Subject: Welding table with a cobot gate and a display arm

Hello,

We sell welding cells to small job shops. Most want the cobot hanging over the work, and want to try its reach before they order one. Please design a perforated welding table with a gate over it, a robot flange at 45 degrees, and an unpowered display arm, set by hand, that hangs where the cobot will. We expect to sell 60 a year.

The working face is 2,000 x 1,000 mm, about 900 mm above the floor, flat within 0.5 mm, and bears 4,000 kg spread over it. Customers own system 28 tooling: 28 mm bores on a 100 mm grid with one more in the middle of each square, on top and sides. The welding return clamps to the table. Floors are up to 40 mm out and may not be drilled. Table and gate may take up 2.5 m of length, and everything together may weigh 750 kg.

The flange takes a 190 mm cobot foot, with four M8 screws and two 8 mm dowels on a 170 mm circle. Its middle must be at least 1,100 mm above the table. A 40 kg cobot with 10 kg in its hand puts 400 N m on the gate at full reach, and 1,000 N m in an emergency stop. The gate may add 1.5 mm of sag at 1,300 mm reach. Cable and torch hose must be held along it. For tall work the gate comes off with a 250 kg hoist, and must return to within 0.5 mm on the table.

The arm carries its torch plus 1 kg, and reaches 1,200 mm from its shoulder. One person sets it with hand tools, and it must not drop when a joint is slackened.

Our builder is a plate and tube fabricator. His only machine with two metres of travel takes light cuts, and we won't pay for dies or patterns. Our cost limit is 9,000 euros complete.

Regards

The designer's answer:

**Hanging a cobot from a table**

The floor may not be drilled, so whatever holds the cobot has to stand on the table, and the table has to be the ballast. The table comes out near 450 kg, with its feet 400 mm either side of the middle. Its weight holds 4.4 kN x 0.4 m = 1.76 kN m against tipping, more than the whole 1,000 N m stop.

The first choice is a single column behind the table or a gate across it. In 100 x 100 x 8 tube, a column behind the rear wall takes about 500 N x 1.02 m = 510 N m. It leans 0.8 mrad over its free height, which is 1.25 mm at the tool, and its boom adds about 0.2 mm. That spends the 1.5 mm before the joint to the table gives at all.

A gate splits the moment, 200 N m each way. Half the beam, 920 mm long, twists 0.37 mrad (torsion constant 8 x 92³ = 6.2 million mm⁴). An upright bends 0.28 mrad over its 1,175 mm above the bracket, and the corner tubes add about 0.07. At 1,300 mm the sum is 0.94 mm. The same gate in 4 mm wall sags about 1.65 mm, so it loses.

Strength asks for the heavier wall too. The stub that carries the flange pulls on the beam's walls locally. I estimate 80 MPa there at 400 N m and 200 MPa in a stop, still to be tested. Wall bending goes with the square of the thickness, so 6 mm would see about 356 MPa, which is the yield of S355. I take 8 mm and need no gussets.

The gate is five lengths of that tube with 22.5 degree mitres. The beam's centre is 1,320 mm above the table. The flange face stands 143.5 mm from it along the 45 degree axis, so its middle is 1,219 mm above the table. The flange is 195 mm square. It starts as 19.05 mm plate and is faced to 18.5 mm after welding, which takes out the weld's pull. The uprights stand toward the rear, so the front stays free for loading.

**Off and back on again**

The gate weighs about 140 kg: 110 kg of tube (4.96 m at 22 kg/m), 21 kg of brackets, and the flange and stub. One hoist lifts it whole.

Bolting it on from the hoist would leave someone hunting for holes under a hanging load. Instead, two stepped bushes stand in the 28 mm bores of each end wall, and grooves in the 19.05 mm bracket plates come down over their collars. The hoist can then go slack before any bracket screw goes in. Only the front groove locates, at 36 mm on a 35.95 mm collar. The rear one is 2 mm wider, so weld shrinkage can't make the pair bind. In a stop each bracket takes 500 N m, or 2.5 kN on bushes 200 mm apart. The collars carry the downward half. The upward half is held by the clamping of six M12 screws, which go in from outside into a tapped plate behind the wall.

There is 0.91 mm of play at each end of the table, and a shim of the thickness found fills it.

**A flat top from a light machine**

The top, walls and ribs are laser-cut S355, welded, then finished. Milling the top first would be easier to hold, but welding would pull it out of flat. So the top starts at 15.88 mm and is faced to 15 after welding, in the same set-up that cuts its 371 bores, edges and grid lines. A light machine can take 0.88 mm. It also means that distortion beyond that won't clean up, so the welds are short stitches. Dowels place the walls under the top, and grooves place the ribs, so the box needs little jigging.

A 25 mm top would add 1.77 m² x 10 mm, or 139 kg, and take the whole past 750 kg. The 15 mm top sees about 12 MPa between the bores under the full spread load.

Down the load path, an inner cross rib carries 8.3 kN, from a strip 425 mm wide. At its half-lap slot, with no help from the top, that is 147 MPa. A long wall spans 1,800 mm between legs and sees about 67 MPa through a pair of bores. A leg takes 9.8 kN on 1,495 mm², or 6.6 MPa. The bought M24 feet are rated at 2,000 kg each. With 50 mm wound out they still fill the 25.4 mm of thread in the leg. The table stays bare and oiled, because paint would block the return current.

**An arm that stays where it is put**

Motors, gears or bearings have no place at this price in an arm that only shows reach. Each of the four joints is two flat discs, one slotted and one tapped, clamped by four M6 screws. At 10 N m a screw pulls about 8.3 kN. Four of them at 64 mm radius, with a friction of 0.15, hold 4 x 8.3 x 0.15 x 64 = 320 N m. I estimate the upper arm at 16 kg, the forearm at 12 and the wrist with torch at 5. Stretched out level with 1 kg at the tip, they ask about 210 N m of the shoulder.

A round tube would make a simple link, but it would close over the clamp screws. I use four 4.76 mm plates on edge between two discs. The inner pair stands 22 mm off the axis, with the pivot between them. The outer pair stands at 65 mm. The washers run in the open bays with over 1 mm to spare on each side. The ribs next to the slotted discs have notched corners, so a straight driver reaches every screw. Plates tab into the discs and ribs slot through the inner plates, so a link largely jigs itself for welding.

With the clamp screws slack, something still has to carry the arm. A 12 mm shoulder screw is the pivot, and disc springs under its head press the discs together. At base and shoulder they give about 6 kN. The discs rub near 57 mm radius, so at the same friction of 0.15 that is 51 N m, and the springs' own seat brings it to between 55 and 60. More force would make the arm too stiff to move by hand. The pivot's head also keeps a link on when all four clamp screws are out.

Mating faces, washer tracks and spring seats are masked from the paint, since paint in a clamp creeps.

**Building and serving it**

The table is built upside down, then turned and milled. The gate is welded flat in a jig, and its hose tabs go on last. On site the legs go on, then the bushes, the gate, shims and screws, and then the arm from base to torch. For a working cell the shoulder link comes off first, because its disc covers the holes in the base disc. Through those holes a key reaches the four M8 base screws, and the cobot takes the arm's place. The product has no cables of its own. The cobot's cable and hose run along the rear of the gate, one on each side of a row of slotted tabs. A hook-and-loop strap through each slot ties both down, and sixteen straps of 20 x 400 mm come in the box. Holders in the gate's holes alone would leave cable and hose loose, since the uprights' 12 mm holes end 450 mm above the table and the beam's 7 mm holes sit only near its ends. Those holes stay free for other fittings.

**Against the brief**

- Working face 2,000 x 1,000 mm, system 28 bores on top and sides: met on the top and the long sides, missed on the end walls, where each of the gate's brackets covers 11 bores and part of a twelfth. This is open: the buyer must be asked whether tooling is needed there, and if it is, the gate must be fixed elsewhere, since even smaller brackets would cover some bores.
- Height and floor: met, 880 to 930 mm, so 50 mm of levelling for the floor's 40, without anchors.
- Flat within 0.5 mm: to be tested. I aim for 0.3, and the box is not stress relieved.
- 4,000 kg: met for a spread load, 147 MPa at worst against a yield of 355.
- Return clamp: met, bare steel.
- Length: met, 2,240 mm of the 2,500 allowed.
- Mass: met. The pieces add up to 647 kg, and that is the specified figure. The arm's stand, still to be added, isn't in it and has 103 kg left. It must be weighed before transport papers are written.
- Flange: 45 degrees and the 170 mm circle are met. I place the dowels midway between the screws, which must be checked against the cobot's drawing before drilling.
- Flange height: met, 1,219 mm where 1,100 is asked.
- 400 and 1,000 N m: to be tested at the stub.
- Sag: 0.94 mm calculated from twist and lean, without the beam's own bending and the give of stub and table wall; to be tested.
- Cable and hose: met. Welded tabs with straps hold both at most 300 mm apart, from 100 mm above the table to 150 mm from the middle of the beam, up either upright.
- Hoist: met, about 140 kg on a 250 kg hoist.
- Return within 0.5 mm: met, 0.15 mm of play with the bore at its upper limit, if the same shims go back.
- Arm's reach: met, 600 + 400 + 330 = 1,330 mm stretched for the 1,200 wanted, with the screws moved to other holes. Shoulder, elbow and wrist can each be set over 60 degrees of every quarter turn, the base over 30; the angles between are lost.
- Torch plus 1 kg: met, 320 against 210 N m.
- One person, hand tools: to be tested with the stand that the next point asks for, since the shoulder can sink within the slots' range too. Stretched out, up to 155 N m is left to hold while screws are moved to other holes, so the arm then needs the stand as well.
- No drop when slackened: missed at the shoulder. I estimate that the arm asks up to 83 N m there against the springs' 55 to 60, so at the far end of its set range it sinks about 15 degrees. The elbow and base may need holding too, most of all stretched out, with the extra 1 kg on, or with oil on the discs. A sinking arm can hurt whoever is setting it, so before release an adjustable stand must be added that one person can shift along under the arm, and that bears it whenever a joint is slackened or its screws are moved. Its range of height, its footing on the table and a head that a link can't slide off have still to be worked out, and the model doesn't have this stand.
- No dies or patterns: met, the made pieces are cut from plate, tube and bar.
- 60 a year: not shown. The hours that each table's facing and 371 bores take on the one long machine must be worked out first.
- Cost: not costed, so the 9,000 euro limit is open until material, bought parts, welding and milling are priced, which must come before release. Laser-cut plate, one tube section for the gate, self-jigging links and joints without drives serve it.

design.py (build123d, millimetres) builds the pieces and their assembly, and ends with product, the parts list, where each made piece names the folder of its shop programs. Its other words: bodies: what moves as one, the first standing still; joins: how the copies of a body hold; joints: a tree, each at 0 in the pose drawn; stops: copies that meet at the end of a range; order: each copy with the way it comes from, and how far; show: about six seconds of the product at work; carries: the load of its use; yearly: how many are made in a year; spec: the ratings, loads, sizes and flows of such a product; drives: what moves each axis; tools: tool points with their payload. Part 1 of 2:

FILE: design.py
"""With a 45 degree robot flange, on its perforated table, with the hand-set display arm."""

import math
from dataclasses import dataclass

from build123d import *


# Stock plate
T5, T8, T10, T16, T19, T25 = 4.76, 7.94, 9.53, 15.88, 19.05, 25.4  # inch gauges for 5, 8, 10, 15, 20 and 25 mm
PLAY = 0.5  # of a tab or rib in its slot; a rib is clamped to one side of it for welding
# The edges of the long plates are broken by hand before welding, and are drawn sharp

# Threads: tap drill, clearance hole
TAP_DRILL = {6: 5, 8: 6.8, 10: 8.5, 12: 10.2, 24: 21}
CLEAR = {6: 6.6, 8: 9, 10: 11, 12: 13.5}
DRILL_POINT = 0.3  # of a drill's diameter
PIN = 8  # ISO 2338 m6 dowels
PIN_SEAT, PIN_HOLE = PIN - 0.03, PIN + 0.1  # a reamed press seat, and a hole that slips over the dowel

# Table: system 28, diagonal grid. The top's face, holes and edges are milled after welding, from the walls' holes; it is flat within 0.3.
TABLE_W, TABLE_L, TABLE_H, TOP_Z = 1000, 2000, 200, 880
TOP_T = 15
GRID, GRID_HOLE = 100, 28  # finished to +0.05
GRID_SINK = 29  # the holes are chamfered on the working face only
LINE_DEEP = 0.4  # the engraved 100 mm grid, a vee of 90 degrees
WALL_H = TABLE_H - TOP_T
WALL_EDGE = TABLE_H / 2 - TOP_T  # from a wall's middle row of holes to the edge that bears the top
UNDER_Z = TOP_Z - TOP_T
WALL_PIN_IN, WALL_PIN_L, WALL_PIN_DEEP = 100, 16, 9  # two dowels place each wall under the top for welding
PIN_FLOAT = 1  # a wall's second dowel stands in a slot with so much room each way along the wall
CORNER_GAP = 0.5  # play between an end wall and each long wall, which the corner's weld bridges
END_WALL_L = TABLE_W - 2 * (T16 + CORNER_GAP)
HOUSING = 2  # depth of the walls' grooves for the ribs, and of their rebate for the leg seats
REBATE_IN, REBATE_R = T16 + 4, 7  # the rebate stops short of the table's corners
RIB_H = 140
CROSS_RIBS_Y, LONG_RIBS_X = (-625, -225, 225, 625), (-125, 125)  # between the rows of holes
WINDOW_H, WINDOW_POST, WINDOW_CORNER = 70, 55, 20
RIB_CLIP = 10  # clears the seam of top and wall
RELIEF_W, RELIEF_DEEP = 46, 40  # room for nuts and clamping bolts behind the wall holes
SEAT, SEAT_CLIP, SEAT_NICK, SEAT_Z = 245, 120, 15, 692
REBATE_H = SEAT_Z + T16 - (TOP_Z - TABLE_H)

# Square tube of legs and gate
TUBE = 100
LEG_WALL, LEG_R = 4, 8
GATE_WALL, GATE_R = 8, 12  # hot-finished; the wall bears the cobot's stop moment at the stub without gussets
CAP = TUBE - 8  # leaves a ledge for the fillet

# Legs and feet
LEG_X, LEG_Y, LEG_Z = 400, 900, 72
HEAD, HEAD_PITCH, HEAD_SCREW = 155, 125, 10
LEG_L = SEAT_Z - T10 - LEG_Z - T25
FOOT_D, FOOT_RIM, FOOT_CONE_D, FOOT_CONE_H = 112, 6, 76, 20
FOOT_M, FOOT_PITCH, FOOT_H, FOOT_AF, FOOT_HEX = 24, 3, 160, 22, 14
FOOT_OUT = FOOT_H - LEG_Z + FOOT_PITCH  # here the foot is off its thread; the first 50 give the table's heights, 880 to 930
LOCKNUT_AF, LOCKNUT_H = 36, 12

# Gate
GATE_X, BEAM_Z, KNEE, MITRE = 350, 2200, 150, 22.5  # on the tubes' centre lines
SHIM_T = 0.91  # play at each end of the table; once the gate is down, shims of the thickness found fill it
BRACKET_Y = TABLE_L / 2 + SHIM_T + T19
UPRIGHT_Y, UPRIGHT_Z = BRACKET_Y + TUBE / 2, 700
UPRIGHT_L, CORNER_L, BEAM_L = BEAM_Z - KNEE - UPRIGHT_Z, KNEE * math.sqrt(2), 2 * (UPRIGHT_Y - KNEE)
ROW_HOLE, ROW_PAIR, ROW_FIRST, ROWS = 12, 50, 230, 5
BEAM_HOLE, BEAM_HOLES_Y, BEAM_PAIR = 7, (655, 730), 40
# Tabs on the gate's rear face for the cobot's cable and hose; on the uprights they stand between the rows of holes
HOSE_TAB_L, HOSE_TAB_H, HOSE_TAB_R = 50, 40, 10
HOSE_SLOT_L, HOSE_SLOT_W, HOSE_SLOT_Y = 30, 8, 12  # for a strap 20 wide; one for each tab is bought and packed loose, and isn't drawn or listed
HOSE_TABS_Z, HOSE_TABS_Y = (980, 1280, 1580, 1880), (750, 450, 150)  # up each upright, and along each half of the beam
BRACKET_L, BRACKET_H, BRACKET_R, BRACKET_X = 390, 190, 15, 300
BRACKET_HOLES = [(x, z) for x in (-150, -50, 150) for z in (-GRID / 2, GRID / 2)]
BRACKET_SCREW, BRACKET_SINK = 12, 32
BRACKET_HEAD = 2.24 * BRACKET_SCREW  # ISO 10642

# Two stepped bushes stand in each end wall and hold a tapped plate behind it. Grooves in the brackets come down on their
# collars, which carry the gate and place it on the table's grid; then all its screws go in from outside.
BUSH_PLACES = [(-GRID, 0), (GRID, 0)]
GROOVE_W, GROOVE_DEEP, GROOVE_FLARE, BRACKET_LEAD = 36, 8.5, 10, 3
# The front groove alone places the gate. The rear one only carries, on a flat seat, and is wider to allow for the upright's welds.
GROOVE_FLOATS = (0, 1)  # more room on each side of the front and the rear groove
BUSH_PLAY = 0.05
BUSH_D, BUSH_L, BUSH_LEAD, BUSH_BORE = GRID_HOLE - BUSH_PLAY, 14, 1, 13  # fits a system 28 hole
COLLAR_D, COLLAR_T, BUSH_SINK = GROOVE_W - BUSH_PLAY, 8, 27.5
BACKING_L, BACKING_H, HAND_HOLE_L, HAND_HOLE_H = 330, 130, 120, 40
SHIM_IN, SHIM_HOLE, SHIM_SLOT = 5, 16, GROOVE_W + 0.5

# Mount, measured along its axis from the middle of the beam
TILT = 45
STUB_FROM, STUB_TO = 29, 125  # the two plain walls meet the beam in a vee, which is welded full
FLANGE, FLANGE_T, FLANGE_R, FLANGE_BORE = 195, 18.5, 8, 40
FLANGE_FACE = STUB_TO + FLANGE_T
# The flange is drilled to order, here for a cobot of the UR10 kind: a foot of 190 with 4 x M8 and two 8 mm dowels on a circle of 170
ROBOT_PCD, ROBOT_SCREW = 170, 8
FLANGE_PIN_ANGLE, FLANGE_PIN_L = 45, 24  # midway between the screws

# Arm base
BOX, BOX_WALL, BOX_R, BOX_L = 140, 5, 10, 96
BASE_DISC_D, KEY_HOLE = 200, 14
BASE_FACE = FLANGE_FACE + T10 + BOX_L + T8

# Joints: a slotted disc turns on a shoulder screw against a tapped disc, and four screws on hardened washers clamp it.
# Both faces of a slotted disc are masked where anything bears: the mating face, the washers' tracks and the springs' seat.
DISC_D, SLOT_R, SLOT_MID, SLOT_ARC, CLAMP_SCREW = 160, 64, 45, 30, 6
SLOT_FROM, SLOT_TO = SLOT_MID - SLOT_ARC / 2, SLOT_MID + SLOT_ARC / 2
HOLE_ANGLES = (SLOT_FROM, SLOT_MID, SLOT_TO)  # each set of four tapped holes moves the range on by half a slot
WASHER_D, WASHER_BORE, WASHER_T = 12, 6.4, 1.6
PIVOT_D, PIVOT_L, PIVOT_M = 12, 16, 10  # ISO 7379, seated at 20 N m with threadlocker
PIVOT_PITCH, PIVOT_THREAD, PIVOT_NECK, PIVOT_NECK_D, PIVOT_HEAD, PIVOT_HEAD_H, PIVOT_KEY = 1.5, 16, 3, 7.9, 18, 8, 6
PIVOT_HOLE = PIVOT_D + 0.1
BOSS_D = 26  # behind a tapped disc, for the whole length of the pivot's thread
RECESS_D, RECESS_DEEP = 112, 0.5  # the discs bear on their rims only
SPRING_D, SPRING_BORE, SPRING_T, SPRING_FREE, SPRING_LAND = 25, 12.2, 1.5, 2.05, 0.4  # DIN 2093 A
SHOULDER_ANGLE, ELBOW_ANGLE, WRIST_ANGLE = 195, 265, 110  # as set
SHOULDER_MID, ELBOW_MID, WRIST_MID = 180, 255, 105  # with the screws in the middle of their slots


@dataclass(frozen=True)
class Stack:
    """Disc springs under a pivot's head. They keep the discs shut, and their drag holds the link while its clamp screws are slack."""

    groups: int  # in series
    nested: int  # springs in each group
    rings: float  # thickness of the shim rings over them, which set the drag

    @property
    def fitted(self):
        return PIVOT_L - T5 - self.rings

    @property
    def free(self):
        return self.groups * (SPRING_FREE + (self.nested - 1) * SPRING_T)


THIN_RING, THICK_RING = 1.5, 1.9  # DIN 988
BASE_STACK = Stack(3, 2, THICK_RING)
SHOULDER_STACK = Stack(3, 2, THICK_RING)
ELBOW_STACK = Stack(5, 1, 2 * THIN_RING)
WRIST_STACK = Stack(5, 1, THIN_RING)

# Links: four plates on two discs, tied by ribs
INNER_Y, OUTER_Y = 22, 65
INNER_TAB, OUTER_TAB, TAB_H, MORTISE_W = 40, 24, 4, 5.6
RIB_L, RIB_W, NARROW_RIB_W, NECK_Z = 2 * OUTER_Y - T5, 76, 46, 42
NECK_RELIEF_Y, NECK_RELIEF_W = 41, 48  # the corners are notched, so that a straight driver reaches the clamp screws
NECK_HOLE, KEY_SLOT_L, KEY_SLOT_W = 28, 32, 14  # the ways for a pivot and its key
TOOL_PLATE_L, TOOL_PLATE_W = 154, 86


@dataclass(frozen=True)
class Plate:
    foot: float  # half of its width on the first disc
    half: float  # half of its width further on
    outside: float  # radius outside a bend
    inside: float  # radius inside a bend


@dataclass(frozen=True)
class Link:
    """Rises along z from its first disc, runs along x, and ends straight on (L), turned back (C) or turned onward (S)."""

    form: str
    rise: float
    run: float
    discs: tuple  # thickness of the first and the last
    inner: Plate
    outer: Plate
    ribs: tuple  # (x, z, angle, width) of each

    @property
    def end(self):
        """The mating face of the last disc."""
        return {"L": Location((self.run, 0, self.rise), (0, 90, 0)), "C": Location((self.run, 0, 0), (0, 180, 0)), "S": Location((self.run, 0, 2 * self.rise))}[self.form]


SHOULDER_RISE, SHOULDER_RUN = 138, 150
UPPER_RISE, UPPER_RUN, UPPER_RIB_X = 114, 600, 180
FORE_RISE, FORE_RUN, FORE_RIB_X = 100, 400, 125
WRIST_RISE, WRIST_RUN = 60, 140
SHOULDER_RIB_X, CORNER_IN = 21, 4  # a corner rib lies a little inside the corner of the centre line

SHOULDER = Link("L", SHOULDER_RISE, SHOULDER_RUN, (T5, T8), Plate(95, 71, 95, 10), Plate(62, 40, 60, 30),
                ((0, NECK_Z, 0, RIB_W), (SHOULDER_RUN - NECK_Z, SHOULDER_RISE, 90, RIB_W), (SHOULDER_RIB_X, SHOULDER_RISE, 90, RIB_W)))
UPPER = Link("C", UPPER_RISE, UPPER_RUN, (T5, T5), Plate(70, 70, 95, 10), Plate(41, 41, 85, 30),
             ((0, NECK_Z, 0, RIB_W), (UPPER_RUN, NECK_Z, 0, RIB_W),
              (UPPER_RIB_X, UPPER_RISE, 90, RIB_W), (UPPER_RUN - UPPER_RIB_X, UPPER_RISE, 90, RIB_W),
              (CORNER_IN, UPPER_RISE - CORNER_IN, -45, NARROW_RIB_W), (UPPER_RUN - CORNER_IN, UPPER_RISE - CORNER_IN, 45, NARROW_RIB_W)))
FORE = Link("S", FORE_RISE, FORE_RUN, (T8, T5), Plate(69, 69, 90, 10), Plate(39, 39, 75, 30),
            ((0, NECK_Z, 0, RIB_W), (FORE_RUN, 2 * FORE_RISE - NECK_Z, 0, RIB_W),
             (FORE_RIB_X, FORE_RISE, 90, RIB_W), (FORE_RUN - FORE_RIB_X, FORE_RISE, 90, RIB_W)))
WRIST = Link("L", WRIST_RISE, WRIST_RUN, (T8, T8), Plate(66, 37, 62, 5), Plate(39, 25, 58, 15),
             ((2 * CORNER_IN, WRIST_RISE - 2 * CORNER_IN, -45, NARROW_RIB_W), (WRIST_RUN - NECK_Z, WRIST_RISE, 90, NARROW_RIB_W)))

# Torch: for show, with no hose, wire or current led to it
HOLDER_D, HOLDER_T = 75, 5
TOOL_HOLES = [(-29, 0), (29, 0)]
HOLDER_FOOT_D, HOLDER_TOP_D, HOLDER_H = 42, 28, 55
SPIGOT_D, SPIGOT_L, LEAD_IN = 20, 4, 0.5
SPIGOT_FIT = SPIGOT_D - 0.1
SHANK_D, SHANK_L, SHANK_FLAT, GRUB_Z, GRUB_L = 16, 28, 7, 40, 8
NECK_D, NECK_STRAIGHT, NECK_R, NECK_BEND, NECK_END = 20, 45, 60, 45, 10
NOZZLE_D, NOZZLE_MOUTH, NOZZLE_L, NOZZLE_M, NOZZLE_SEAT = 22, 16, 55, 16, 12
TIP_D, TIP_M, TIP_L, TIP_SEAT, WIRE_D = 8, 6, 22, 6, 1.2
STEM_D, STEM_L, STEM_THREAD = 10, 36, 9  # carries the tip inside the nozzle

UP = (Align.CENTER, Align.CENTER, Align.MIN)
DOWN = (Align.CENTER, Align.CENTER, Align.MAX)


def quarters(radius, start):
    """Four places on a circle."""
    return [(radius * math.cos(math.radians(start + turn)), radius * math.sin(math.radians(start + turn))) for turn in range(0, 360, 90)]


def square(pitch):
    return [(x * pitch / 2, y * pitch / 2) for x in (-1, 1) for y in (-1, 1)]


def along(count):
    """Places one grid step apart, about the middle."""
    return [(k - (count - 1) / 2) * GRID for k in range(count)]


def grid_rows(length, width):
    """The rows of the diagonal grid, as (x of each hole, y): full rows and the shorter ones between them."""
    columns, rows = round(length / GRID), round(width / GRID)
    return sorted([(along(columns), y) for y in along(rows)] + [(along(columns - 1), y) for y in along(rows - 1)], key=lambda row: row[1])


def grid_holes(length, width):
    return [(x, y) for xs, y in grid_rows(length, width) for x in xs]


# ---------------------------------------------------------------- table

LINES_X, LINES_Y = along(TABLE_L // GRID - 1), along(TABLE_W // GRID - 1)


def wall_pins(side):
    return [end * (side / 2 - WALL_PIN_IN) for end in (-1, 1)]


# Along the table and across it
WALL_PINS = [(x, end * (TABLE_W - T16) / 2) for end in (-1, 1) for x in wall_pins(TABLE_L)] + [(end * (TABLE_L - T16) / 2, y) for end in (-1, 1) for y in wall_pins(TABLE_W)]


def pin_hole(diameter, depth):
    """A blind hole for a dowel along +z, with the drill's point."""
    with BuildPart() as hole:
        with BuildSketch(Plane.XZ):
            Polygon((0, 0), (diameter / 2, 0), (diameter / 2, depth), (0, depth + DRILL_POINT * diameter), align=None)
        revolve(axis=Axis.Z)
    return hole.part


def make_table_top():
    blind = pin_hole(PIN_SEAT, WALL_PIN_DEEP)
    with BuildPart() as top:
        Box(TABLE_L, TABLE_W, TOP_T, align=DOWN)
        with Locations(*[(x, y, -TOP_T) for x, y in WALL_PINS]):
            add(blind, mode=Mode.SUBTRACT)
        for plane, lines, reach in ((Plane.XZ, LINES_X, TABLE_W), (Plane.YZ, LINES_Y, TABLE_L)):
            with BuildSketch(plane):
                with Locations(*[(at, 0) for at in lines]):
                    RegularPolygon(LINE_DEEP, 4)
            extrude(amount=reach, both=True, mode=Mode.SUBTRACT)
        with Locations(*grid_holes(TABLE_L, TABLE_W)):
            CounterSinkHole(GRID_HOLE / 2, GRID_SINK / 2, TOP_T, counter_sink_angle=90)
    return top.part


def rib_grooves(ribs):
    """The middle of each groove; a rib lies against its outer flank."""
    return [at - math.copysign(PLAY / 2, at) for at in ribs]


def wall(length, side, ribs):
    """A wall of one side of the table; y = 0 is its middle row of holes, z = 0 its outer face."""
    blind = pin_hole(PIN_HOLE, WALL_PIN_DEEP)
    hole_x, slot_x = wall_pins(side)
    with BuildPart() as plate:
        with BuildSketch():
            with Locations((0, WALL_EDGE)):
                Rectangle(length, WALL_H, align=(Align.CENTER, Align.MAX))
        extrude(amount=-T16)
        with BuildSketch(Plane.XY.offset(-T16)):
            with Locations((0, -TABLE_H / 2)):
                RectangleRounded(side - 2 * REBATE_IN, 2 * REBATE_H, REBATE_R)
            with Locations(*[(x, 0) for x in rib_grooves(ribs)]):
                Rectangle(T8 + PLAY, TABLE_H)
        extrude(amount=HOUSING, mode=Mode.SUBTRACT)
        with Locations(*grid_holes(side, TABLE_H)):
            CounterSinkHole(GRID_HOLE / 2, GRID_SINK / 2, T16, counter_sink_angle=90)
        with Locations(Location((hole_x, WALL_EDGE, -T16 / 2), (90, 0, 0))):
            add(blind, mode=Mode.SUBTRACT)
        with BuildSketch(Plane.XZ.offset(-WALL_EDGE)):
            with Locations((slot_x, -T16 / 2)):
                SlotCenterToCenter(2 * PIN_FLOAT, PIN_HOLE)
        extrude(amount=WALL_PIN_DEEP, mode=Mode.SUBTRACT)
    return plate.part


def make_long_wall():
    return wall(TABLE_L, TABLE_L, CROSS_RIBS_Y)


def make_end_wall():
    return wall(END_WALL_L, TABLE_W, LONG_RIBS_X)


HOUSED = HOUSING - PLAY / 2  # how far a rib or a leg seat enters a wall


def table_rib(length, crossings, slot_y):
    """A rib that hangs from y = 0, with a window in each bay and a half slot at each crossing."""
    ends = (-length / 2 + RELIEF_DEEP, *crossings, length / 2 - RELIEF_DEEP)
    with BuildPart() as rib:
        with BuildSketch():
            Rectangle(length, RIB_H, align=(Align.CENTER, Align.MAX))
            with Locations((-length / 2, 0), (length / 2, 0)):
                RegularPolygon(RIB_CLIP, 4, mode=Mode.SUBTRACT)
            with Locations(*[(side * length / 2, TOP_T - z) for side in (-1, 1) for z in (GRID / 2, TABLE_H - GRID / 2)]):
                RectangleRounded(2 * RELIEF_DEEP, RELIEF_W, RIB_CLIP, mode=Mode.SUBTRACT)
            with Locations(*[(x + PLAY / 2, slot_y) for x in crossings]):
                Rectangle(T8 + PLAY, RIB_H + PLAY, mode=Mode.SUBTRACT)
        extrude(amount=T8)
        for left, right in zip(ends, ends[1:]):
            with BuildSketch() as window:
                with Locations(((left + right) / 2, -RIB_H / 2)):
                    Rectangle(right - left - 2 * WINDOW_POST, WINDOW_H)
                chamfer(window.vertices(), WINDOW_CORNER)
            extrude(amount=T8, mode=Mode.SUBTRACT)
    return rib.part


def make_cross_rib():
    return table_rib(TABLE_W - 2 * (T16 - HOUSED), LONG_RIBS_X, -RIB_H)


def make_long_rib():
    return table_rib(TABLE_L - 2 * (T16 - HOUSED), CROSS_RIBS_Y, 0)


SEAT_CORNER = TABLE_W / 2 - T16 + HOUSED - LEG_X


def make_leg_seat():
    with BuildPart() as seat:
        with BuildSketch() as outline:
            with Locations((SEAT_CORNER, SEAT_CORNER)):
                Rectangle(SEAT, SEAT, align=Align.MAX)
            corners = outline.vertices().sort_by(Axis((0, 0, 0), (1, 1, 0)))
            chamfer(corners[0], SEAT_CLIP)
            chamfer(outline.vertices().sort_by(Axis((0, 0, 0), (1, 1, 0)))[-1], SEAT_NICK)
        extrude(amount=T16)
        with Locations(*square(HEAD_PITCH)):
            Hole(HEAD_SCREW / 2)
    return seat.part


def tube(length, start=0.0, end=0.0, side=TUBE, thickness=GATE_WALL, radius=GATE_R):
    """Square tube from z = 0 to length on its centre line; a mitre makes the +x side the longer one."""
    with BuildPart() as bar:
        with BuildSketch(Plane.XY.offset(-side)):
            RectangleRounded(side, side, radius)
            RectangleRounded(side - 2 * thickness, side - 2 * thickness, radius - thickness, mode=Mode.SUBTRACT)
        extrude(amount=length + 2 * side)
        split(bisect_by=Plane(Location((0, 0, 0), (0, start, 0))), keep=Keep.TOP)
        split(bisect_by=Plane(Location((0, 0, length), (0, -end, 0))), keep=Keep.BOTTOM)
    return bar.part


def make_leg_tube():
    return tube(LEG_L, thickness=LEG_WALL, radius=LEG_R)


def make_leg_head():
    with BuildPart() as head:
        with BuildSketch():
            RectangleRounded(HEAD, HEAD, (HEAD - HEAD_PITCH) / 2)
            with Locations(*square(HEAD_PITCH)):
                Circle(CLEAR[HEAD_SCREW] / 2, mode=Mode.SUBTRACT)
            Circle(ROW_HOLE / 2, mode=Mode.SUBTRACT)  # vent
        extrude(amount=T10)
    return head.part


def make_leg_bottom():
    with BuildPart() as bottom:
        with BuildSketch():
            RectangleRounded(TUBE, TUBE, LEG_R)
        extrude(amount=T25)
        Hole(FOOT_M / 2)
    return bottom.part


def make_foot():
    with BuildPart() as foot:
        Cylinder(FOOT_D / 2, FOOT_RIM, align=UP)
        fillet(foot.edges().sort_by(Axis.Z)[-1], FOOT_RIM / 2)
        with Locations((0, 0, FOOT_RIM)):
            Cone(FOOT_CONE_D / 2, FOOT_M * 0.65, FOOT_CONE_H - FOOT_RIM, align=UP)
        with BuildSketch(Plane.XY.offset(FOOT_CONE_H)):
            RegularPolygon(FOOT_AF / 2, 6, major_radius=False)
        extrude(amount=FOOT_HEX)
        with BuildSketch(Plane.XY.offset(FOOT_CONE_H + FOOT_HEX)):
            Circle(FOOT_M / 2)
        extrude(amount=FOOT_H - FOOT_CONE_H - FOOT_HEX)
        chamfer(foot.edges().sort_by(Axis.Z)[-1], FOOT_PITCH / 2)
    return foot.part


# ---------------------------------------------------------------- gate

UPRIGHT_HOLES = [(across, ROW_FIRST + row * GRID) for row in range(ROWS) for across in (-ROW_PAIR / 2, ROW_PAIR / 2)]
BEAM_HOLES = [(across, BEAM_L / 2 + side * y) for side in (-1, 1) for y in BEAM_HOLES_Y for across in (-BEAM_PAIR / 2, BEAM_PAIR / 2)]


def make_upright():
    with BuildPart() as upright:
        add(tube(UPRIGHT_L, end=MITRE))
        with BuildSketch(Plane.XZ):  # front and rear faces
            with Locations(*UPRIGHT_HOLES):
                Circle(ROW_HOLE / 2)
        extrude(amount=TUBE, both=True, mode=Mode.SUBTRACT)
        with BuildSketch(Plane.YZ):  # outer face
            with Locations(*UPRIGHT_HOLES):
                Circle(ROW_HOLE / 2)
        extrude(amount=TUBE, mode=Mode.SUBTRACT)
    return upright.part


def make_corner_tube():
    return tube(CORNER_L, MITRE, MITRE)


def make_beam():
    with BuildPart() as beam:
        add(tube(BEAM_L, MITRE, MITRE))
        with BuildSketch(Plane.YZ):
            with Locations(*BEAM_HOLES):
                Circle(BEAM_HOLE / 2)
        extrude(amount=-TUBE, mode=Mode.SUBTRACT)
    return beam.part


def make_upright_cap():
    with BuildPart() as cap:
        with BuildSketch():
            RectangleRounded(CAP, CAP, GATE_R - (TUBE - CAP) / 2)
            Circle(ROW_HOLE / 2, mode=Mode.SUBTRACT)  # drain
        extrude(amount=T5)
    return cap.part


def make_hose_tab():
    """Stands on y = 0, with cable and hose on either side of it; one strap through the slot ties both down."""
    with BuildPart() as tab:
        with BuildSketch() as outline:
            Rectangle(HOSE_TAB_L, HOSE_TAB_H, align=(Align.CENTER, Align.MIN))
            fillet(outline.vertices().sort_by(Axis.Y)[-2:], HOSE_TAB_R)
            with Locations((0, HOSE_SLOT_Y)):
                SlotOverall(HOSE_SLOT_L, HOSE_SLOT_W, mode=Mode.SUBTRACT)
        extrude(amount=T5 / 2, both=True)
    return tab.part


def make_bracket():
    """Between an upright and an end wall, with holes on the table's 100 mm grid; y is up, and z = 0 its outer face."""
    bottom = -BRACKET_H / 2
    with BuildPart() as plate:
        with BuildSketch():
            RectangleRounded(BRACKET_L, BRACKET_H, BRACKET_R)
        extrude(amount=-T19)
        with Locations(*BRACKET_HOLES):
            CounterSinkHole(CLEAR[BRACKET_SCREW] / 2, BRACKET_SINK / 2, counter_sink_angle=90)
        with BuildSketch(Plane.XY.offset(-T19)):  # grooves with flared mouths
            for place, room in zip(BUSH_PLACES, GROOVE_FLOATS):
                half = GROOVE_W / 2 + room
                with Locations(place):
                    if room:
                        SlotOverall(2 * half, GROOVE_W)
                    else:
                        Circle(half)
                    Polygon((half, 0), (-half, 0), (-half, bottom + 2 * GROOVE_FLARE), (-half - GROOVE_FLARE, bottom),
                            (half + GROOVE_FLARE, bottom), (half, bottom + 2 * GROOVE_FLARE), align=None)
        extrude(amount=GROOVE_DEEP, mode=Mode.SUBTRACT)
        with BuildSketch(Plane.YZ):  # lead-in over the table's edge
            with Locations((bottom, -T19)):
                RegularPolygon(BRACKET_LEAD, 4)
        extrude(amount=BRACKET_L, both=True, mode=Mode.SUBTRACT)
    return plate.part


def make_far_bracket():
    return mirror(make_bracket(), Plane.YZ)


def make_stepped_bush():
    with BuildPart() as bush:
        Cylinder(BUSH_D / 2, BUSH_L, align=DOWN)
        Cylinder(COLLAR_D / 2, COLLAR_T, align=UP)
        ends = bush.edges().sort_by(Axis.Z)
        chamfer([ends[0], ends[-1]], BUSH_LEAD)
        with Locations((0, 0, COLLAR_T)):
            CounterSinkHole(BUSH_BORE / 2, BUSH_SINK / 2, counter_sink_angle=90)
    return bush.part


def make_backing_plate():
    with BuildPart() as plate:
        with BuildSketch():
            RectangleRounded(BACKING_L, BACKING_H, BRACKET_R)
            SlotOverall(HAND_HOLE_L, HAND_HOLE_H, mode=Mode.SUBTRACT)
        extrude(amount=T16 / 2, both=True)
        with Locations(*BRACKET_HOLES, *BUSH_PLACES):
            Hole(BRACKET_SCREW / 2)
    return plate.part


def make_bracket_shim():
    """Slides down behind a bracket, and hangs on the bushes."""
    with BuildPart() as shim:
        with BuildSketch():
            RectangleRounded(BRACKET_L - 2 * SHIM_IN, BRACKET_H - 2 * SHIM_IN, BRACKET_R - SHIM_IN)
            with Locations(*BRACKET_HOLES):
                Circle(SHIM_HOLE / 2, mode=Mode.SUBTRACT)
            with Locations(*[(x, y - BRACKET_H / 2) for x, y in BUSH_PLACES]):
                SlotCenterToCenter(BRACKET_H, SHIM_SLOT, rotation=90, mode=Mode.SUBTRACT)
        extrude(amount=SHIM_T / 2, both=True)
    return shim.part


def make_stub():
    with BuildPart() as stub:
        with Locations((0, 0, STUB_FROM)):
            add(tube(STUB_TO - STUB_FROM))
        with BuildSketch(Plane.XZ):
            RectangleRounded(TUBE, TUBE, GATE_R, rotation=TILT)  # the notch that sits on the beam's lower front edge
        extrude(amount=TUBE, both=True, mode=Mode.SUBTRACT)
    return stub.part


FLANGE_PINS = quarters(ROBOT_PCD / 2, FLANGE_PIN_ANGLE)[::2]


def make_robot_flange():
    with BuildPart() as flange:
        with BuildSketch():
            RectangleRounded(FLANGE, FLANGE, FLANGE_R)
            Circle(FLANGE_BORE / 2, mode=Mode.SUBTRACT)
        extrude(amount=FLANGE_T)
        with Locations(*quarters(ROBOT_PCD / 2, 0)):
            Hole(ROBOT_SCREW / 2)
        with Locations(*FLANGE_PINS):
            Hole(PIN_SEAT / 2)
    return flange.part


# ---------------------------------------------------------------- arm

ROBOT_SINK = 2.24 * ROBOT_SCREW  # ISO 10642


def make_base_plate():
    with BuildPart() as plate:
        with BuildSketch():
            RectangleRounded(FLANGE, FLANGE, FLANGE_R)
            Circle(FLANGE_BORE / 2, mode=Mode.SUBTRACT)
        extrude(amount=-T10)
        with Locations(*quarters(ROBOT_PCD / 2, 0)):
            CounterSinkHole(CLEAR[ROBOT_SCREW] / 2, ROBOT_SINK / 2, counter_sink_angle=90)
        with Locations(*FLANGE_PINS):
            Hole(PIN_HOLE / 2)
    return plate.part


def make_base_box():
    return tube(BOX_L, side=BOX, thickness=BOX_WALL, radius=BOX_R)


def make_base_disc():
    with BuildPart() as disc:
        with BuildSketch():
            Circle(BASE_DISC_D / 2)
            with Locations(*quarters(ROBOT_PCD / 2, 0)):
                Circle(KEY_HOLE / 2, mode=Mode.SUBTRACT)  # the key reaches the base screws
        extrude(amount=T8)
        with Locations(*quarters(SLOT_R, SLOT_MID)):
            Hole(CLAMP_SCREW / 2)
        Hole(PIVOT_M / 2)
    return disc.part


def make_pivot_boss():
    with BuildPart() as boss:
        Cylinder(BOSS_D / 2, T8, align=UP)
        Hole(PIVOT_M / 2)
    return boss.part


def mortises():
    """The four slots in a disc that take the tabs of the plates."""
    with BuildSketch() as slots:
        for y, tab in ((INNER_Y, INNER_TAB), (OUTER_Y, OUTER_TAB)):
            with Locations((0, -y), (0, y)):
                Rectangle(tab + PLAY, MORTISE_W)
    return slots.sketch


def slotted_disc(diameter):
    with BuildPart() as disc:
        with BuildSketch():
            Circle(diameter / 2)
            for turn in range(0, 360, 90):
                path = Edge.make_circle(SLOT_R, start_angle=turn + SLOT_FROM, end_angle=turn + SLOT_TO)
                SlotArc(path, CLEAR[CLAMP_SCREW], mode=Mode.SUBTRACT)
        extrude(amount=T5)
        extrude(mortises(), T5, mode=Mode.SUBTRACT)
        Cylinder(RECESS_D / 2, RECESS_DEEP, align=UP, mode=Mode.SUBTRACT)
        Hole(PIVOT_HOLE / 2)
    return disc.part


def make_turntable_disc():
    return slotted_disc(BASE_DISC_D)


def make_slotted_disc():
    return slotted_disc(DISC_D)


TAPPED_HOLES = [place for angle in HOLE_ANGLES for place in quarters(SLOT_R, angle)]


def make_tapped_disc():
    with BuildPart() as disc:
        Cylinder(DISC_D / 2, T8, align=UP)
        extrude(mortises(), T8, mode=Mode.SUBTRACT)
        with Locations(*TAPPED_HOLES):
            Hole(CLAMP_SCREW / 2)
        Hole(PIVOT_M / 2)
    return disc.part


def make_tool_plate():
    with BuildPart() as disc:
        with BuildSketch():
            SlotOverall(TOOL_PLATE_L, TOOL_PLATE_W, rotation=90)
        extrude(amount=T8)
        extrude(mortises(), T8, mode=Mode.SUBTRACT)
        with Locations(*TOOL_HOLES):
            Hole(CLAMP_SCREW / 2)
        Hole(SPIGOT_D / 2)
    return disc.part


def link_plate(link, inner):
    """One lengthwise plate, with the link's z as its y. Ribs pass right through an inner plate, and butt against an outer one."""
    plate, (first, last) = link.inner if inner else link.outer, link.discs
    f, h, rise, run = plate.foot, plate.half, link.rise, link.run
    out, bend = plate.outside, plate.inside
    if link.form == "L":
        corners = [(-f, first, 0), (-f, rise + h, out), (run - last, rise + h, 0), (run - last, rise - h, 0), (f, rise - h, bend), (f, first, 0)]
        last_tab = Location((run - last, rise), 90)
    elif link.form == "C":
        corners = [(-f, first, 0), (-f, rise + h, out), (run + h, rise + h, out), (run + h, last, 0), (run - h, last, 0), (run - h, rise - h, bend), (f, rise - h, bend), (f, first, 0)]
        last_tab = Location((run, last))
    else:
        top = 2 * rise - last
        corners = [(-f, first, 0), (-f, rise + h, out), (run - h, rise + h, bend), (run - h, top, 0), (run + h, top, 0), (run + h, rise - h, out), (f, rise - h, bend), (f, first, 0)]
        last_tab = Location((run, top))
    with BuildPart() as part:
        with BuildSketch() as outline:
            Polygon(*[(x, y) for x, y, _ in reversed(corners)], align=None)
            for x, y, radius in corners:
                if radius:
                    fillet(outline.vertices().sort_by_distance((x, y, 0))[0], radius)
            with Locations(Location((0, first)), last_tab):
                Rectangle(INNER_TAB if inner else OUTER_TAB, 2 * TAB_H)
            if inner:
                for x, y, angle, width in link.ribs:
                    with Locations(Location((x, y), angle) * Pos(0, PLAY / 2)):
                        Rectangle(width + PLAY, T5 + PLAY, mode=Mode.SUBTRACT)
        extrude(amount=T5 / 2, both=True)
    return part.part


def make_shoulder_inner_plate():
    return link_plate(SHOULDER, True)


def make_shoulder_outer_plate():
    return link_plate(SHOULDER, False)


def make_upper_inner_plate():
    return link_plate(UPPER, True)


def make_upper_outer_plate():
    return link_plate(UPPER, False)


def make_forearm_inner_plate():
    return link_plate(FORE, True)


def make_forearm_outer_plate():
    return link_plate(FORE, False)


def make_wrist_inner_plate():
    return link_plate(WRIST, True)


def make_wrist_outer_plate():
    return link_plate(WRIST, False)


def link_rib(width):
    """A rib across a link, from one outer plate to the other."""
    with BuildPart() as rib:
        Box(width, RIB_L, T5)
    return rib.part


def make_link_rib():
    return link_rib(RIB_W)


def make_narrow_rib():
    return link_rib(NARROW_RIB_W)


def make_neck_rib():
    with BuildPart() as rib:
        with BuildSketch():
            Rectangle(RIB_W, 2 * NECK_RELIEF_Y)
            Rectangle(NECK_RELIEF_W, RIB_L)
        extrude(amount=T5 / 2, both=True)
        Hole(NECK_HOLE / 2)
    return rib.part


def make_corner_rib():
    """In the bends of the upper arm, over its pivots."""
    with BuildPart() as rib:
        with BuildSketch():
            Rectangle(NARROW_RIB_W, RIB_L)
            RectangleRounded(KEY_SLOT_L, KEY_SLOT_W, KEY_SLOT_W / 3, mode=Mode.SUBTRACT)
        extrude(amount=T5 / 2, both=True)
    return rib.part


# ---------------------------------------------------------------- torch

HOLDER_PROFILE = [(0, -SPIGOT_L), (SPIGOT_FIT / 2 - LEAD_IN, -SPIGOT_L), (SPIGOT_FIT / 2, LEAD_IN - SPIGOT_L), (SPIGOT_FIT / 2, 0),
                  (HOLDER_D / 2, 0), (HOLDER_D / 2, HOLDER_T), (HOLDER_FOOT_D / 2, HOLDER_T), (HOLDER_TOP_D / 2, HOLDER_H), (0, HOLDER_H)]


def make_torch_holder():
    with BuildPart() as holder:
        with BuildSketch(Plane.XZ):
            Polygon(*HOLDER_PROFILE, align=None)
        revolve(axis=Axis.Z)
        with Locations((0, 0, HOLDER_H)):
            CounterSinkHole(SHANK_D / 2, SHANK_D / 2 + LEAD_IN, counter_sink_angle=90)
        with Locations(*TOOL_HOLES):
            Hole(CLEAR[CLAMP_SCREW] / 2)
        with BuildSketch(Plane.YZ):
            with Locations((0, GRUB_Z)):
                Circle(CLAMP_SCREW / 2)
        extrude(amount=-HOLDER_D, mode=Mode.SUBTRACT)
    return holder.part


NECK_TIP = Pos(NECK_R, 0, NECK_STRAIGHT) * Rot(0, NECK_BEND, 0) * Pos(-NECK_R, 0, NECK_END)


def make_torch_neck():
    with BuildPart() as neck:
        Cylinder(SHANK_D / 2 - 0.03, SHANK_L, align=DOWN)
        chamfer(neck.edges().sort_by(Axis.Z)[0], LEAD_IN)
        with Locations((-SHANK_FLAT, 0, GRUB_Z - HOLDER_H)):
            Box(SHANK_D, SHANK_D, 2 * CLAMP_SCREW, align=(Align.MAX, Align.CENTER, Align.CENTER), mode=Mode.SUBTRACT)
        Cylinder(NECK_D / 2, NECK_STRAIGHT, align=UP)
        with BuildSketch(Plane.XY.offset(NECK_STRAIGHT)):
            Circle(NECK_D / 2)
        revolve(axis=Axis((NECK_R, 0, NECK_STRAIGHT), (0, 1, 0)), revolution_arc=NECK_BEND)
        with Locations(NECK_TIP):
            Cylinder(NECK_D / 2, NECK_END, align=DOWN)
            Cylinder(NOZZLE_M / 2, NOZZLE_SEAT, align=UP)
            Cylinder(STEM_D / 2, STEM_L, align=UP)
        with Locations(NECK_TIP * Pos(0, 0, STEM_L)):
            Cylinder(TIP_M / 2, STEM_THREAD, align=DOWN, mode=Mode.SUBTRACT)
    return neck.part


def make_gas_nozzle():
    with BuildPart() as nozzle:
        with BuildSketch(Plane.XZ):
            Polygon((NOZZLE_M / 2, 0), (NOZZLE_D / 2, 0), (NOZZLE_D / 2, NOZZLE_L * 0.7), (NOZZLE_MOUTH / 2, NOZZLE_L),
                    (NOZZLE_MOUTH / 2 - 1.5, NOZZLE_L), (NOZZLE_M / 2, NOZZLE_L * 0.7), align=None)
        revolve(axis=Axis.Z)
    return nozzle.part


def make_contact_tip():
    with BuildPart() as tip:
        Cylinder(TIP_D / 2, TIP_L, align=UP)
        chamfer(tip.edges().sort_by(Axis.Z)[-1], 2)
        Cylinder(TIP_M / 2, TIP_SEAT, align=DOWN)
        Hole(WIRE_D / 2)
    return tip.part


# ---------------------------------------------------------------- standard parts

def cap_screw(d, length, head, key):
    """ISO 4762"""
    with BuildPart() as screw:
        Cylinder(head / 2, d, align=UP)
        chamfer(screw.edges().sort_by(Axis.Z)[-1], d / 10)
        Cylinder(d / 2, length, align=DOWN)
        chamfer(screw.edges().sort_by(Axis.Z)[0], 0.6)
        with BuildSketch(Plane.XY.offset(d)):
            RegularPolygon(key / 2, 6, major_radius=False)
        extrude(amount=-0.55 * d, mode=Mode.SUBTRACT)
    return screw.part


def countersunk_screw(d, length, key):
    """ISO 10642"""
    with BuildPart() as screw:
        Cylinder(d / 2, length, align=DOWN)
        chamfer(screw.edges().sort_by(Axis.Z)[0], d / 10)
        Cone(d / 2, 1.12 * d, 0.62 * d, align=DOWN)
        with BuildSketch():
            RegularPolygon(key / 2, 6, major_radius=False)
        extrude(amount=-0.44 * d, mode=Mode.SUBTRACT)
    return screw.part


def dowel(length):
    """ISO 2338"""
    with BuildPart() as pin:
        Cylinder(PIN / 2, length, align=UP)
        chamfer(pin.edges().filter_by(GeomType.CIRCLE), PIN / 10)
    return pin.part


def ring(bore, outside, thickness):
    """ISO 7089 washer, DIN 988 shim ring"""
    with BuildPart() as flat:
        Cylinder(outside / 2, thickness, align=UP)
        Hole(bore / 2)
    return flat.part


def make_pivot_screw():
    """ISO 7379; the shoulder seats on z = 0"""
    with BuildPart() as screw:
        with Locations((0, 0, PIVOT_L)):
            Cylinder(PIVOT_HEAD / 2, PIVOT_HEAD_H, align=UP)
        Cylinder(PIVOT_D / 2, PIVOT_L, align=UP)
        Cylinder(PIVOT_NECK_D / 2, PIVOT_NECK, align=DOWN)
        with Locations((0, 0, -PIVOT_NECK)):
            Cylinder(PIVOT_M / 2, PIVOT_THREAD - PIVOT_NECK, align=DOWN)
        ends = screw.edges().sort_by(Axis.Z)
        chamfer([ends[0], ends[-1]], PIVOT_PITCH / 2)
        with BuildSketch(Plane.XY.offset(PIVOT_L + PIVOT_HEAD_H)):
            RegularPolygon(PIVOT_KEY / 2, 6, major_radius=False)
        extrude(amount=-0.6 * PIVOT_HEAD_H, mode=Mode.SUBTRACT)
    return screw.part


def spring_stack(stack):
    """DIN 2093, as fitted: the lowest outer edge stands on z = 0, and the groups face up and down in turn."""
    high, thick = stack.fitted / stack.groups, stack.nested * SPRING_T
    inner, outer = SPRING_BORE / 2, SPRING_D / 2
    with BuildPart() as springs:
        with BuildSketch(Plane.XZ):
            for k in range(stack.groups):
                foot, lip, land = (inner, outer, SPRING_LAND) if k % 2 else (outer, inner, -SPRING_LAND)
                section = [(foot, 0), (foot, thick), (lip - land, high), (lip, high), (lip, high - thick), (foot + land, 0)]
                with Locations((0, k * high)):
                    Polygon(*(section[::-1] if k % 2 else section), align=None)
        revolve(axis=Axis.Z)
    return springs.part


def make_set_screw():
    """ISO 4026"""
    with BuildPart() as screw:
        Cylinder(CLAMP_SCREW / 2, GRUB_L, align=DOWN)
        chamfer(screw.edges().sort_by(Axis.Z)[0], 0.6)
        with BuildSketch():
            RegularPolygon(1.5, 6, major_radius=False)
        extrude(amount=-3.1, mode=Mode.SUBTRACT)
    return screw.part


def make_locknut():
    """ISO 4035"""
    flat, corner, bevel = LOCKNUT_AF / 2, LOCKNUT_AF / 2 + FOOT_M / 8, FOOT_M / 10
    with BuildPart() as nut:
        with BuildSketch():
            RegularPolygon(flat, 6, major_radius=False)
        extrude(amount=LOCKNUT_H)
        with BuildSketch(Plane.XZ):
            Polygon((FOOT_M / 2, 0), (flat, 0), (corner, bevel), (corner, LOCKNUT_H - bevel), (flat, LOCKNUT_H), (FOOT_M / 2, LOCKNUT_H), align=None)
        revolve(axis=Axis.Z, mode=Mode.INTERSECT)
    return nut.part


# ---------------------------------------------------------------- places

def frame(origin, x, z):
    return Plane(origin, x_dir=x, z_dir=z).location


FLIP = Rot(180, 0, 0)
SIDES = (-1, 1)
WALL_Z = TOP_Z - TABLE_H / 2
LEGS = [Pos(x * LEG_X, y * LEG_Y, 0) * Rot(0, 0, 90 * k) for k, (x, y) in enumerate([(1, 1), (-1, 1), (-1, -1), (1, -1)])]
BRACKETS = [frame((BRACKET_X, side * BRACKET_Y, WALL_Z), (-side, 0, 0), (0, side, 0)) for side in SIDES]
BRACKET_BOLTS = [place * Pos(-side * x, y) for side, place in zip(SIDES, BRACKETS) for x, y in BRACKET_HOLES]
BUSHES = [place * Pos(x, y, -T19 - SHIM_T) for place in BRACKETS for x, y in BUSH_PLACES]
GATE_REAR = GATE_X + TUBE / 2
# On each side: four on the upright, one on the corner tube, three on the beam
HOSE_TABS = [place for side in SIDES for place in (
    *[frame((GATE_REAR, side * UPRIGHT_Y, z), (0, 0, 1), (0, 1, 0)) for z in HOSE_TABS_Z],
    frame((GATE_REAR, side * (UPRIGHT_Y - KNEE / 2), BEAM_Z - KNEE / 2), (0, -side, 1), (0, 1, side)),
    *[frame((GATE_REAR, side * y, BEAM_Z), (0, 1, 0), (0, 0, -1)) for y in HOSE_TABS_Y])]

MOUNT = Pos(GATE_X, 0, BEAM_Z) * Rot(0, -90 - TILT, 0)
AT_SHOULDER = MOUNT * Pos(0, 0, BASE_FACE)
AT_UPPER = AT_SHOULDER * SHOULDER.end * Rot(0, 0, SHOULDER_ANGLE)
AT_FORE = AT_UPPER * UPPER.end * Rot(0, 0, ELBOW_ANGLE)
AT_WRIST = AT_FORE * FORE.end * Rot(0, 0, WRIST_ANGLE)
AT_TOOL = AT_WRIST * WRIST.end
AT_NECK = AT_TOOL * Pos(0, 0, HOLDER_H)
AT_NOZZLE = AT_NECK * NECK_TIP

# The tapped disc of each joint, and the angle of the holes in use
CLAMPS = [(AT_SHOULDER * FLIP, SLOT_MID), (AT_SHOULDER * SHOULDER.end * FLIP, SLOT_MID), (AT_FORE, SLOT_TO), (AT_WRIST, SLOT_FROM)]
CLAMP_SEATS = [place * Pos(x, y, -T5) * FLIP for place, angle in CLAMPS for x, y in quarters(SLOT_R, angle)]
# The slotted disc of each joint, with z into its link and x along it
PIVOTS = [AT_SHOULDER, AT_UPPER, AT_UPPER * UPPER.end * FLIP, AT_FORE * FORE.end * Rot(0, 180, 0)]
THIN_RINGS = [PIVOTS[k] * Pos(0, 0, PIVOT_L - layer * THIN_RING) for k, layer in ((2, 2), (2, 1), (3, 1))]


def behind_bracket(side, y):
    """The middle plane of a flat piece at an end wall."""
    return frame((BRACKET_X, side * y, WALL_Z), (1, 0, 0), (0, -1, 0))


def plates(place, y):
    return [place * Pos(0, side * y, 0) * Rot(90, 0, 0) for side in SIDES]


def ribs(place, some):
    return [place * Pos(x, 0, z) * Rot(0, -angle, 0) for x, z, angle, _ in some]


if __name__ == "__main__":
    long_wall, end_wall, cross_rib, long_rib = make_long_wall(), make_end_wall(), make_cross_rib(), make_long_rib()
    leg_seat, leg_head, leg_tube, leg_bottom = make_leg_seat(), make_leg_head(), make_leg_tube(), make_leg_bottom()
    foot, locknut, leg_screw = make_foot(), make_locknut(), cap_screw(HEAD_SCREW, 25, 16, 8)
    upright, corner_tube, upright_cap, hose_tab = make_upright(), make_corner_tube(), make_upright_cap(), make_hose_tab()
    stepped_bush, backing_plate, bracket_shim = make_stepped_bush(), make_backing_plate(), make_bracket_shim()
    bracket_screw, bush_screw = countersunk_screw(BRACKET_SCREW, 50, 8), countersunk_screw(BRACKET_SCREW, 40, 8)
    base_screw, wall_pin, flange_pin = countersunk_screw(ROBOT_SCREW, 25, 5), dowel(WALL_PIN_L), dowel(FLANGE_PIN_L)
    clamp_screw, holder_screw = cap_screw(CLAMP_SCREW, 16, 10, 5), cap_screw(CLAMP_SCREW, 12, 10, 5)
    clamp_washer = ring(WASHER_BORE, WASHER_D, WASHER_T)
    thin_ring, thick_ring = ring(PIVOT_D, PIVOT_HEAD, THIN_RING), ring(PIVOT_D, PIVOT_HEAD, THICK_RING)
    slotted, tapped, pivot_boss, pivot_screw = make_slotted_disc(), make_tapped_disc(), make_pivot_boss(), make_pivot_screw()
    neck_rib, plain_rib, narrow_rib, corner_rib = make_neck_rib(), make_link_rib(), make_narrow_rib(), make_corner_rib()
    shoulder_inner, shoulder_outer = make_shoulder_inner_plate(), make_shoulder_outer_plate()
    upper_inner, upper_outer = make_upper_inner_plate(), make_upper_outer_plate()
    fore_inner, fore_outer = make_forearm_inner_plate(), make_forearm_outer_plate()
    wrist_inner, wrist_outer = make_wrist_inner_plate(), make_wrist_outer_plate()

    assembly = Compound(children=[
        Location((0, 0, TOP_Z), (0, 0, 90)) * make_table_top(),  # Table top-1
        *[Pos(-across, lengthwise, UNDER_Z - WALL_PIN_L / 2) * wall_pin for lengthwise, across in WALL_PINS],  # Wall pin
        *[frame((side * TABLE_W / 2, 0, WALL_Z), (0, side, 0), (side, 0, 0)) * long_wall for side in SIDES],  # Long wall
        *[frame((0, side * TABLE_L / 2, WALL_Z), (-side, 0, 0), (0, side, 0)) * end_wall for side in SIDES],  # End wall
        *[frame((0, y + T8 / 2, UNDER_Z), (1, 0, 0), (0, -1, 0)) * cross_rib for y in CROSS_RIBS_Y],  # Cross rib
        *[frame((x - T8 / 2, 0, UNDER_Z), (0, 1, 0), (1, 0, 0)) * long_rib for x in LONG_RIBS_X],  # Long rib
        *[leg * Pos(0, 0, SEAT_Z) * leg_seat for leg in LEGS],  # Leg seat
        *[leg * Pos(0, 0, SEAT_Z - T10) * leg_head for leg in LEGS],  # Leg head
        *[leg * Pos(0, 0, LEG_Z + T25) * leg_tube for leg in LEGS],  # Leg tube
        *[leg * Pos(0, 0, LEG_Z) * leg_bottom for leg in LEGS],  # Leg bottom
        *[leg * Pos(x, y, SEAT_Z - T10) * FLIP * leg_screw for leg in LEGS for x, y in square(HEAD_PITCH)],  # Leg screw
        *[leg * foot for leg in LEGS],  # Levelling foot
        *[leg * Pos(0, 0, LEG_Z - LOCKNUT_H) * locknut for leg in LEGS],  # Locknut
        *[frame((GATE_X, side * UPRIGHT_Y, UPRIGHT_Z), (0, side, 0), (0, 0, 1)) * upright for side in SIDES],  # Upright
        *[frame((GATE_X, side * UPRIGHT_Y, BEAM_Z - KNEE), (0, side, 1), (0, -side, 1)) * corner_tube for side in SIDES],  # Corner tube
        frame((GATE_X, -BEAM_L / 2, BEAM_Z), (0, 0, 1), (0, 1, 0)) * make_beam(),  # Beam-1
        *[Pos(GATE_X, side * UPRIGHT_Y, UPRIGHT_Z - T5) * upright_cap for side in SIDES],  # Upright cap
        *[place * hose_tab for place in HOSE_TABS],  # Hose tab
        BRACKETS[0] * make_bracket(),  # Bracket-1
        BRACKETS[1] * make_far_bracket(),  # Far bracket-1
        *[behind_bracket(side, (TABLE_L + SHIM_T) / 2) * bracket_shim for side in SIDES],  # Bracket shim
        *[behind_bracket(side, TABLE_L / 2 - T16 - T16 / 2) * backing_plate for side in SIDES],  # Backing plate
        *[place * stepped_bush for place in BUSHES],  # Stepped bush
        *[place * Pos(0, 0, COLLAR_T + (BRACKET_HEAD - BUSH_SINK) / 2) * bush_screw for place in BUSHES],  # Bush screw
        *[place * Pos(0, 0, (BRACKET_HEAD - BRACKET_SINK) / 2) * bracket_screw for place in BRACKET_BOLTS],  # Bracket screw
        MOUNT * make_stub(),  # Stub-1
        MOUNT * Pos(0, 0, STUB_TO) * make_robot_flange(),  # Robot flange-1
        *[MOUNT * Pos(x, y, STUB_TO) * flange_pin for x, y in FLANGE_PINS],  # Flange pin
        MOUNT * Pos(0, 0, FLANGE_FACE + T10) * make_base_plate(),  # Base plate-1
        MOUNT * Pos(0, 0, FLANGE_FACE + T10) * make_base_box(),  # Base box-1
        AT_SHOULDER * FLIP * make_base_disc(),  # Base disc-1
        *[MOUNT * Pos(x, y, FLANGE_FACE + T10) * base_screw for x, y in quarters(ROBOT_PCD / 2, 0)],  # Base screw
        AT_SHOULDER * make_turntable_disc(),  # Turntable disc-1
        *[place * shoulder_inner for place in plates(AT_SHOULDER, INNER_Y)],  # Shoulder inner plate
        *[place * shoulder_outer for place in plates(AT_SHOULDER, OUTER_Y)],  # Shoulder outer plate
        *[place * upper_inner for place in plates(AT_UPPER, INNER_Y)],  # Upper arm inner plate
        *[place * upper_outer for place in plates(AT_UPPER, OUTER_Y)],  # Upper arm outer plate
        *[place * fore_inner for place in plates(AT_FORE, INNER_Y)],  # Forearm inner plate

        *[place * fore_outer for place in plates(AT_FORE, OUTER_Y)],  # Forearm outer plate
        *[place * wrist_inner for place in plates(AT_WRIST, INNER_Y)],  # Wrist inner plate
        *[place * wrist_outer for place in plates(AT_WRIST, OUTER_Y)],  # Wrist outer plate
        *[place * neck_rib for place in ribs(AT_SHOULDER, SHOULDER.ribs[:2]) + ribs(AT_FORE, FORE.ribs[:2])],  # Neck rib
        *[place * plain_rib for place in ribs(AT_SHOULDER, SHOULDER.ribs[2:]) + ribs(AT_FORE, FORE.ribs[2:])],  # Link rib
        *[place * neck_rib for place in ribs(AT_UPPER, UPPER.ribs[:2])],  # Upper arm neck rib
        *[place * plain_rib for place in ribs(AT_UPPER, UPPER.ribs[2:4])],  # Upper arm rib
        *[place * corner_rib for place in ribs(AT_UPPER, UPPER.ribs[4:])],  # Corner rib
        *[place * narrow_rib for place in ribs(AT_WRIST, WRIST.ribs)],  # Narrow rib
        *[place * tapped for place, _ in CLAMPS[1:3]],  # Tapped disc
        AT_WRIST * tapped,  # Wrist disc-1
        *[place * slotted for place in PIVOTS[1:3]],  # Upper arm disc
        PIVOTS[3] * slotted,  # Forearm disc-1
        AT_TOOL * FLIP * make_tool_plate(),  # Tool plate-1
        *[place * Pos(0, 0, T8) * pivot_boss for place, _ in CLAMPS[:3]],  # Pivot boss
        AT_WRIST * Pos(0, 0, T8) * pivot_boss,  # Wrist boss-1
        *[place * pivot_screw for place in PIVOTS],  # Pivot screw
        PIVOTS[0] * Pos(0, 0, T5) * spring_stack(BASE_STACK),  # Base springs-1
        PIVOTS[1] * Pos(0, 0, T5) * spring_stack(SHOULDER_STACK),  # Shoulder springs-1
        PIVOTS[2] * Pos(0, 0, T5) * spring_stack(ELBOW_STACK),  # Elbow springs-1
        PIVOTS[3] * Pos(0, 0, T5) * spring_stack(WRIST_STACK),  # Wrist springs-1
        *[place * thin_ring for place in THIN_RINGS],  # Thin ring
        *[place * Pos(0, 0, PIVOT_L - THICK_RING) * thick_ring for place in PIVOTS[:2]],  # Thick ring
        *[place * clamp_washer for place in CLAMP_SEATS],  # Clamp washer
        *[place * Pos(0, 0, WASHER_T) * clamp_screw for place in CLAMP_SEATS],  # Clamp screw
        AT_TOOL * make_torch_holder(),  # Torch holder-1
        *[AT_TOOL * Pos(x, y, HOLDER_T) * holder_screw for x, y in TOOL_HOLES],  # Holder screw
        AT_TOOL * Pos(-SHANK_FLAT - GRUB_L, 0, GRUB_Z) * Rot(0, -90, 0) * make_set_screw(),  # Set screw-1
        AT_NECK * make_torch_neck(),  # Torch neck-1
        AT_NOZZLE * make_gas_nozzle(),  # Gas nozzle-1
        AT_NOZZLE * Pos(0, 0, STEM_L) * make_contact_tip(),  # Contact tip-1
    ])


# ---------------------------------------------------------------- product

STEEL, SHIM_STEEL = "structural steel S355", "galvanised steel DX51D"
BLUE, WHITE, DARK = "#00678c paint", "#e4e4e2 paint", "blackened steel"
OILED = "oiled black steel"  # the table is left unpainted, so that it carries the welding current


def copies(name, *numbers):
    return [f"{name}-{k}" for k in numbers]


def series(name, first, count):
    return copies(name, *range(first, first + count))


def point(place, x=0.0, y=0.0, z=0.0):
    return list((place * Pos(x, y, z)).position)


def way(place, x=0.0, y=0.0, z=0.0):
    return list((place * Pos(x, y, z)).position - place.position)


def made(folder, finish, **more):
    return {"folder": folder, "material": STEEL, "finish": finish, **more}


def tapped_holes(places, d, pitch, top, bottom):
    return [{"male": False, "d": d, "pitch": pitch, "from": [x, y, top], "to": [x, y, bottom]} for x, y in places]


def disc_springs(stack):
    return {"bought": f"pre-stacked disc springs DIN 2093 A, 25 x 12.2 x 1.5, {stack.groups} groups of {stack.nested}, free {stack.free:.2f}, fitted {stack.fitted:.2f}",
            "material": "spring steel 51CrV4", "finish": "phosphated, dark grey", "grams": round(4.4 * stack.groups * stack.nested)}


def shim_ring(thickness):
    return {"bought": f"shim ring 12 x 18 x {thickness}, steel, DIN 988", "material": "steel", "finish": "steel", "grams": round(1.1 * thickness, 1)}


def put(names, direction=None, travel=0):
    return {"put": names, "from": direction, "travel": travel} if direction else {"put": names}


# Each link: its place, its sizes, its inner plates, outer plates, ribs, and first and last disc
LINKS = {
    "shoulder": (AT_SHOULDER, SHOULDER, series("Shoulder inner plate", 1, 2), series("Shoulder outer plate", 1, 2),
                 copies("Neck rib", 1, 2) + ["Link rib-1"], ["Turntable disc-1", "Tapped disc-1"]),
    "upper arm": (AT_UPPER, UPPER, series("Upper arm inner plate", 1, 2), series("Upper arm outer plate", 1, 2),
                  series("Upper arm neck rib", 1, 2) + series("Upper arm rib", 1, 2) + series("Corner rib", 1, 2), series("Upper arm disc", 1, 2)),
    "forearm": (AT_FORE, FORE, series("Forearm inner plate", 1, 2), series("Forearm outer plate", 1, 2),
                copies("Neck rib", 3, 4) + copies("Link rib", 2, 3), ["Tapped disc-2", "Forearm disc-1"]),
    "wrist": (AT_WRIST, WRIST, series("Wrist inner plate", 1, 2), series("Wrist outer plate", 1, 2),
              series("Narrow rib", 1, 2), ["Wrist disc-1", "Tool plate-1"]),
}
TORCH = ["Torch holder-1", *series("Holder screw", 1, 2), "Set screw-1", "Torch neck-1", "Gas nozzle-1", "Contact tip-1"]
BOSSES = {"Base disc-1": "Pivot boss-1", "Tapped disc-1": "Pivot boss-2", "Tapped disc-2": "Pivot boss-3", "Wrist disc-1": "Wrist boss-1"}
# Each pivot: its screw, and what is threaded onto it
PIVOT_SETS = [["Pivot screw-1", "Thick ring-1", "Base springs-1"], ["Pivot screw-2", "Thick ring-2", "Shoulder springs-1"],
              ["Pivot screw-3", "Thin ring-2", "Thin ring-1", "Elbow springs-1"], ["Pivot screw-4", "Thin ring-3", "Wrist springs-1"]]


def link_copies(name):
    return [copy for group in LINKS[name][2:] for copy in group]


def link_welds(name):
    _, _, inner, outer, cross, discs = LINKS[name]
    return [[plate, other, "weld"] for plate in inner + outer for other in cross + discs]


def joint_copies(k):
    """What is fast to a joint's tapped disc."""
    return [list(BOSSES.values())[k], *PIVOT_SETS[k], *series("Clamp washer", 4 * k + 1, 4), *series("Clamp screw", 4 * k + 1, 4)]


def disc_step(disc, direction=None, travel=0):
    """A tapped disc has its boss welded on first."""
    if disc not in BOSSES:
        return [put([disc], direction, travel)]
    place, _ = CLAMPS[list(BOSSES).index(disc)]
    return [{"group": f"{disc} with boss", "steps": [put([disc]), put([BOSSES[disc]], way(place, z=1), 20)]}, put([f"@{disc} with boss"], direction, travel)]


def link_steps(name):
    """Inner plates into the first disc, ribs through them, then the outer plates and the last disc."""
    place, link, inner, outer, cross, discs = LINKS[name]
    return {"group": name, "steps": [
        *disc_step(discs[0]), put(inner, way(place, z=1), 30), put(cross, way(place, y=1), 150),
        *[{"put": [plate], "path": [way(place, z=2 * TAB_H), way(place, y=side * 60)]} for plate, side in zip(outer, SIDES)],
        *disc_step(discs[1], way(place * link.end, z=1), 30)]}
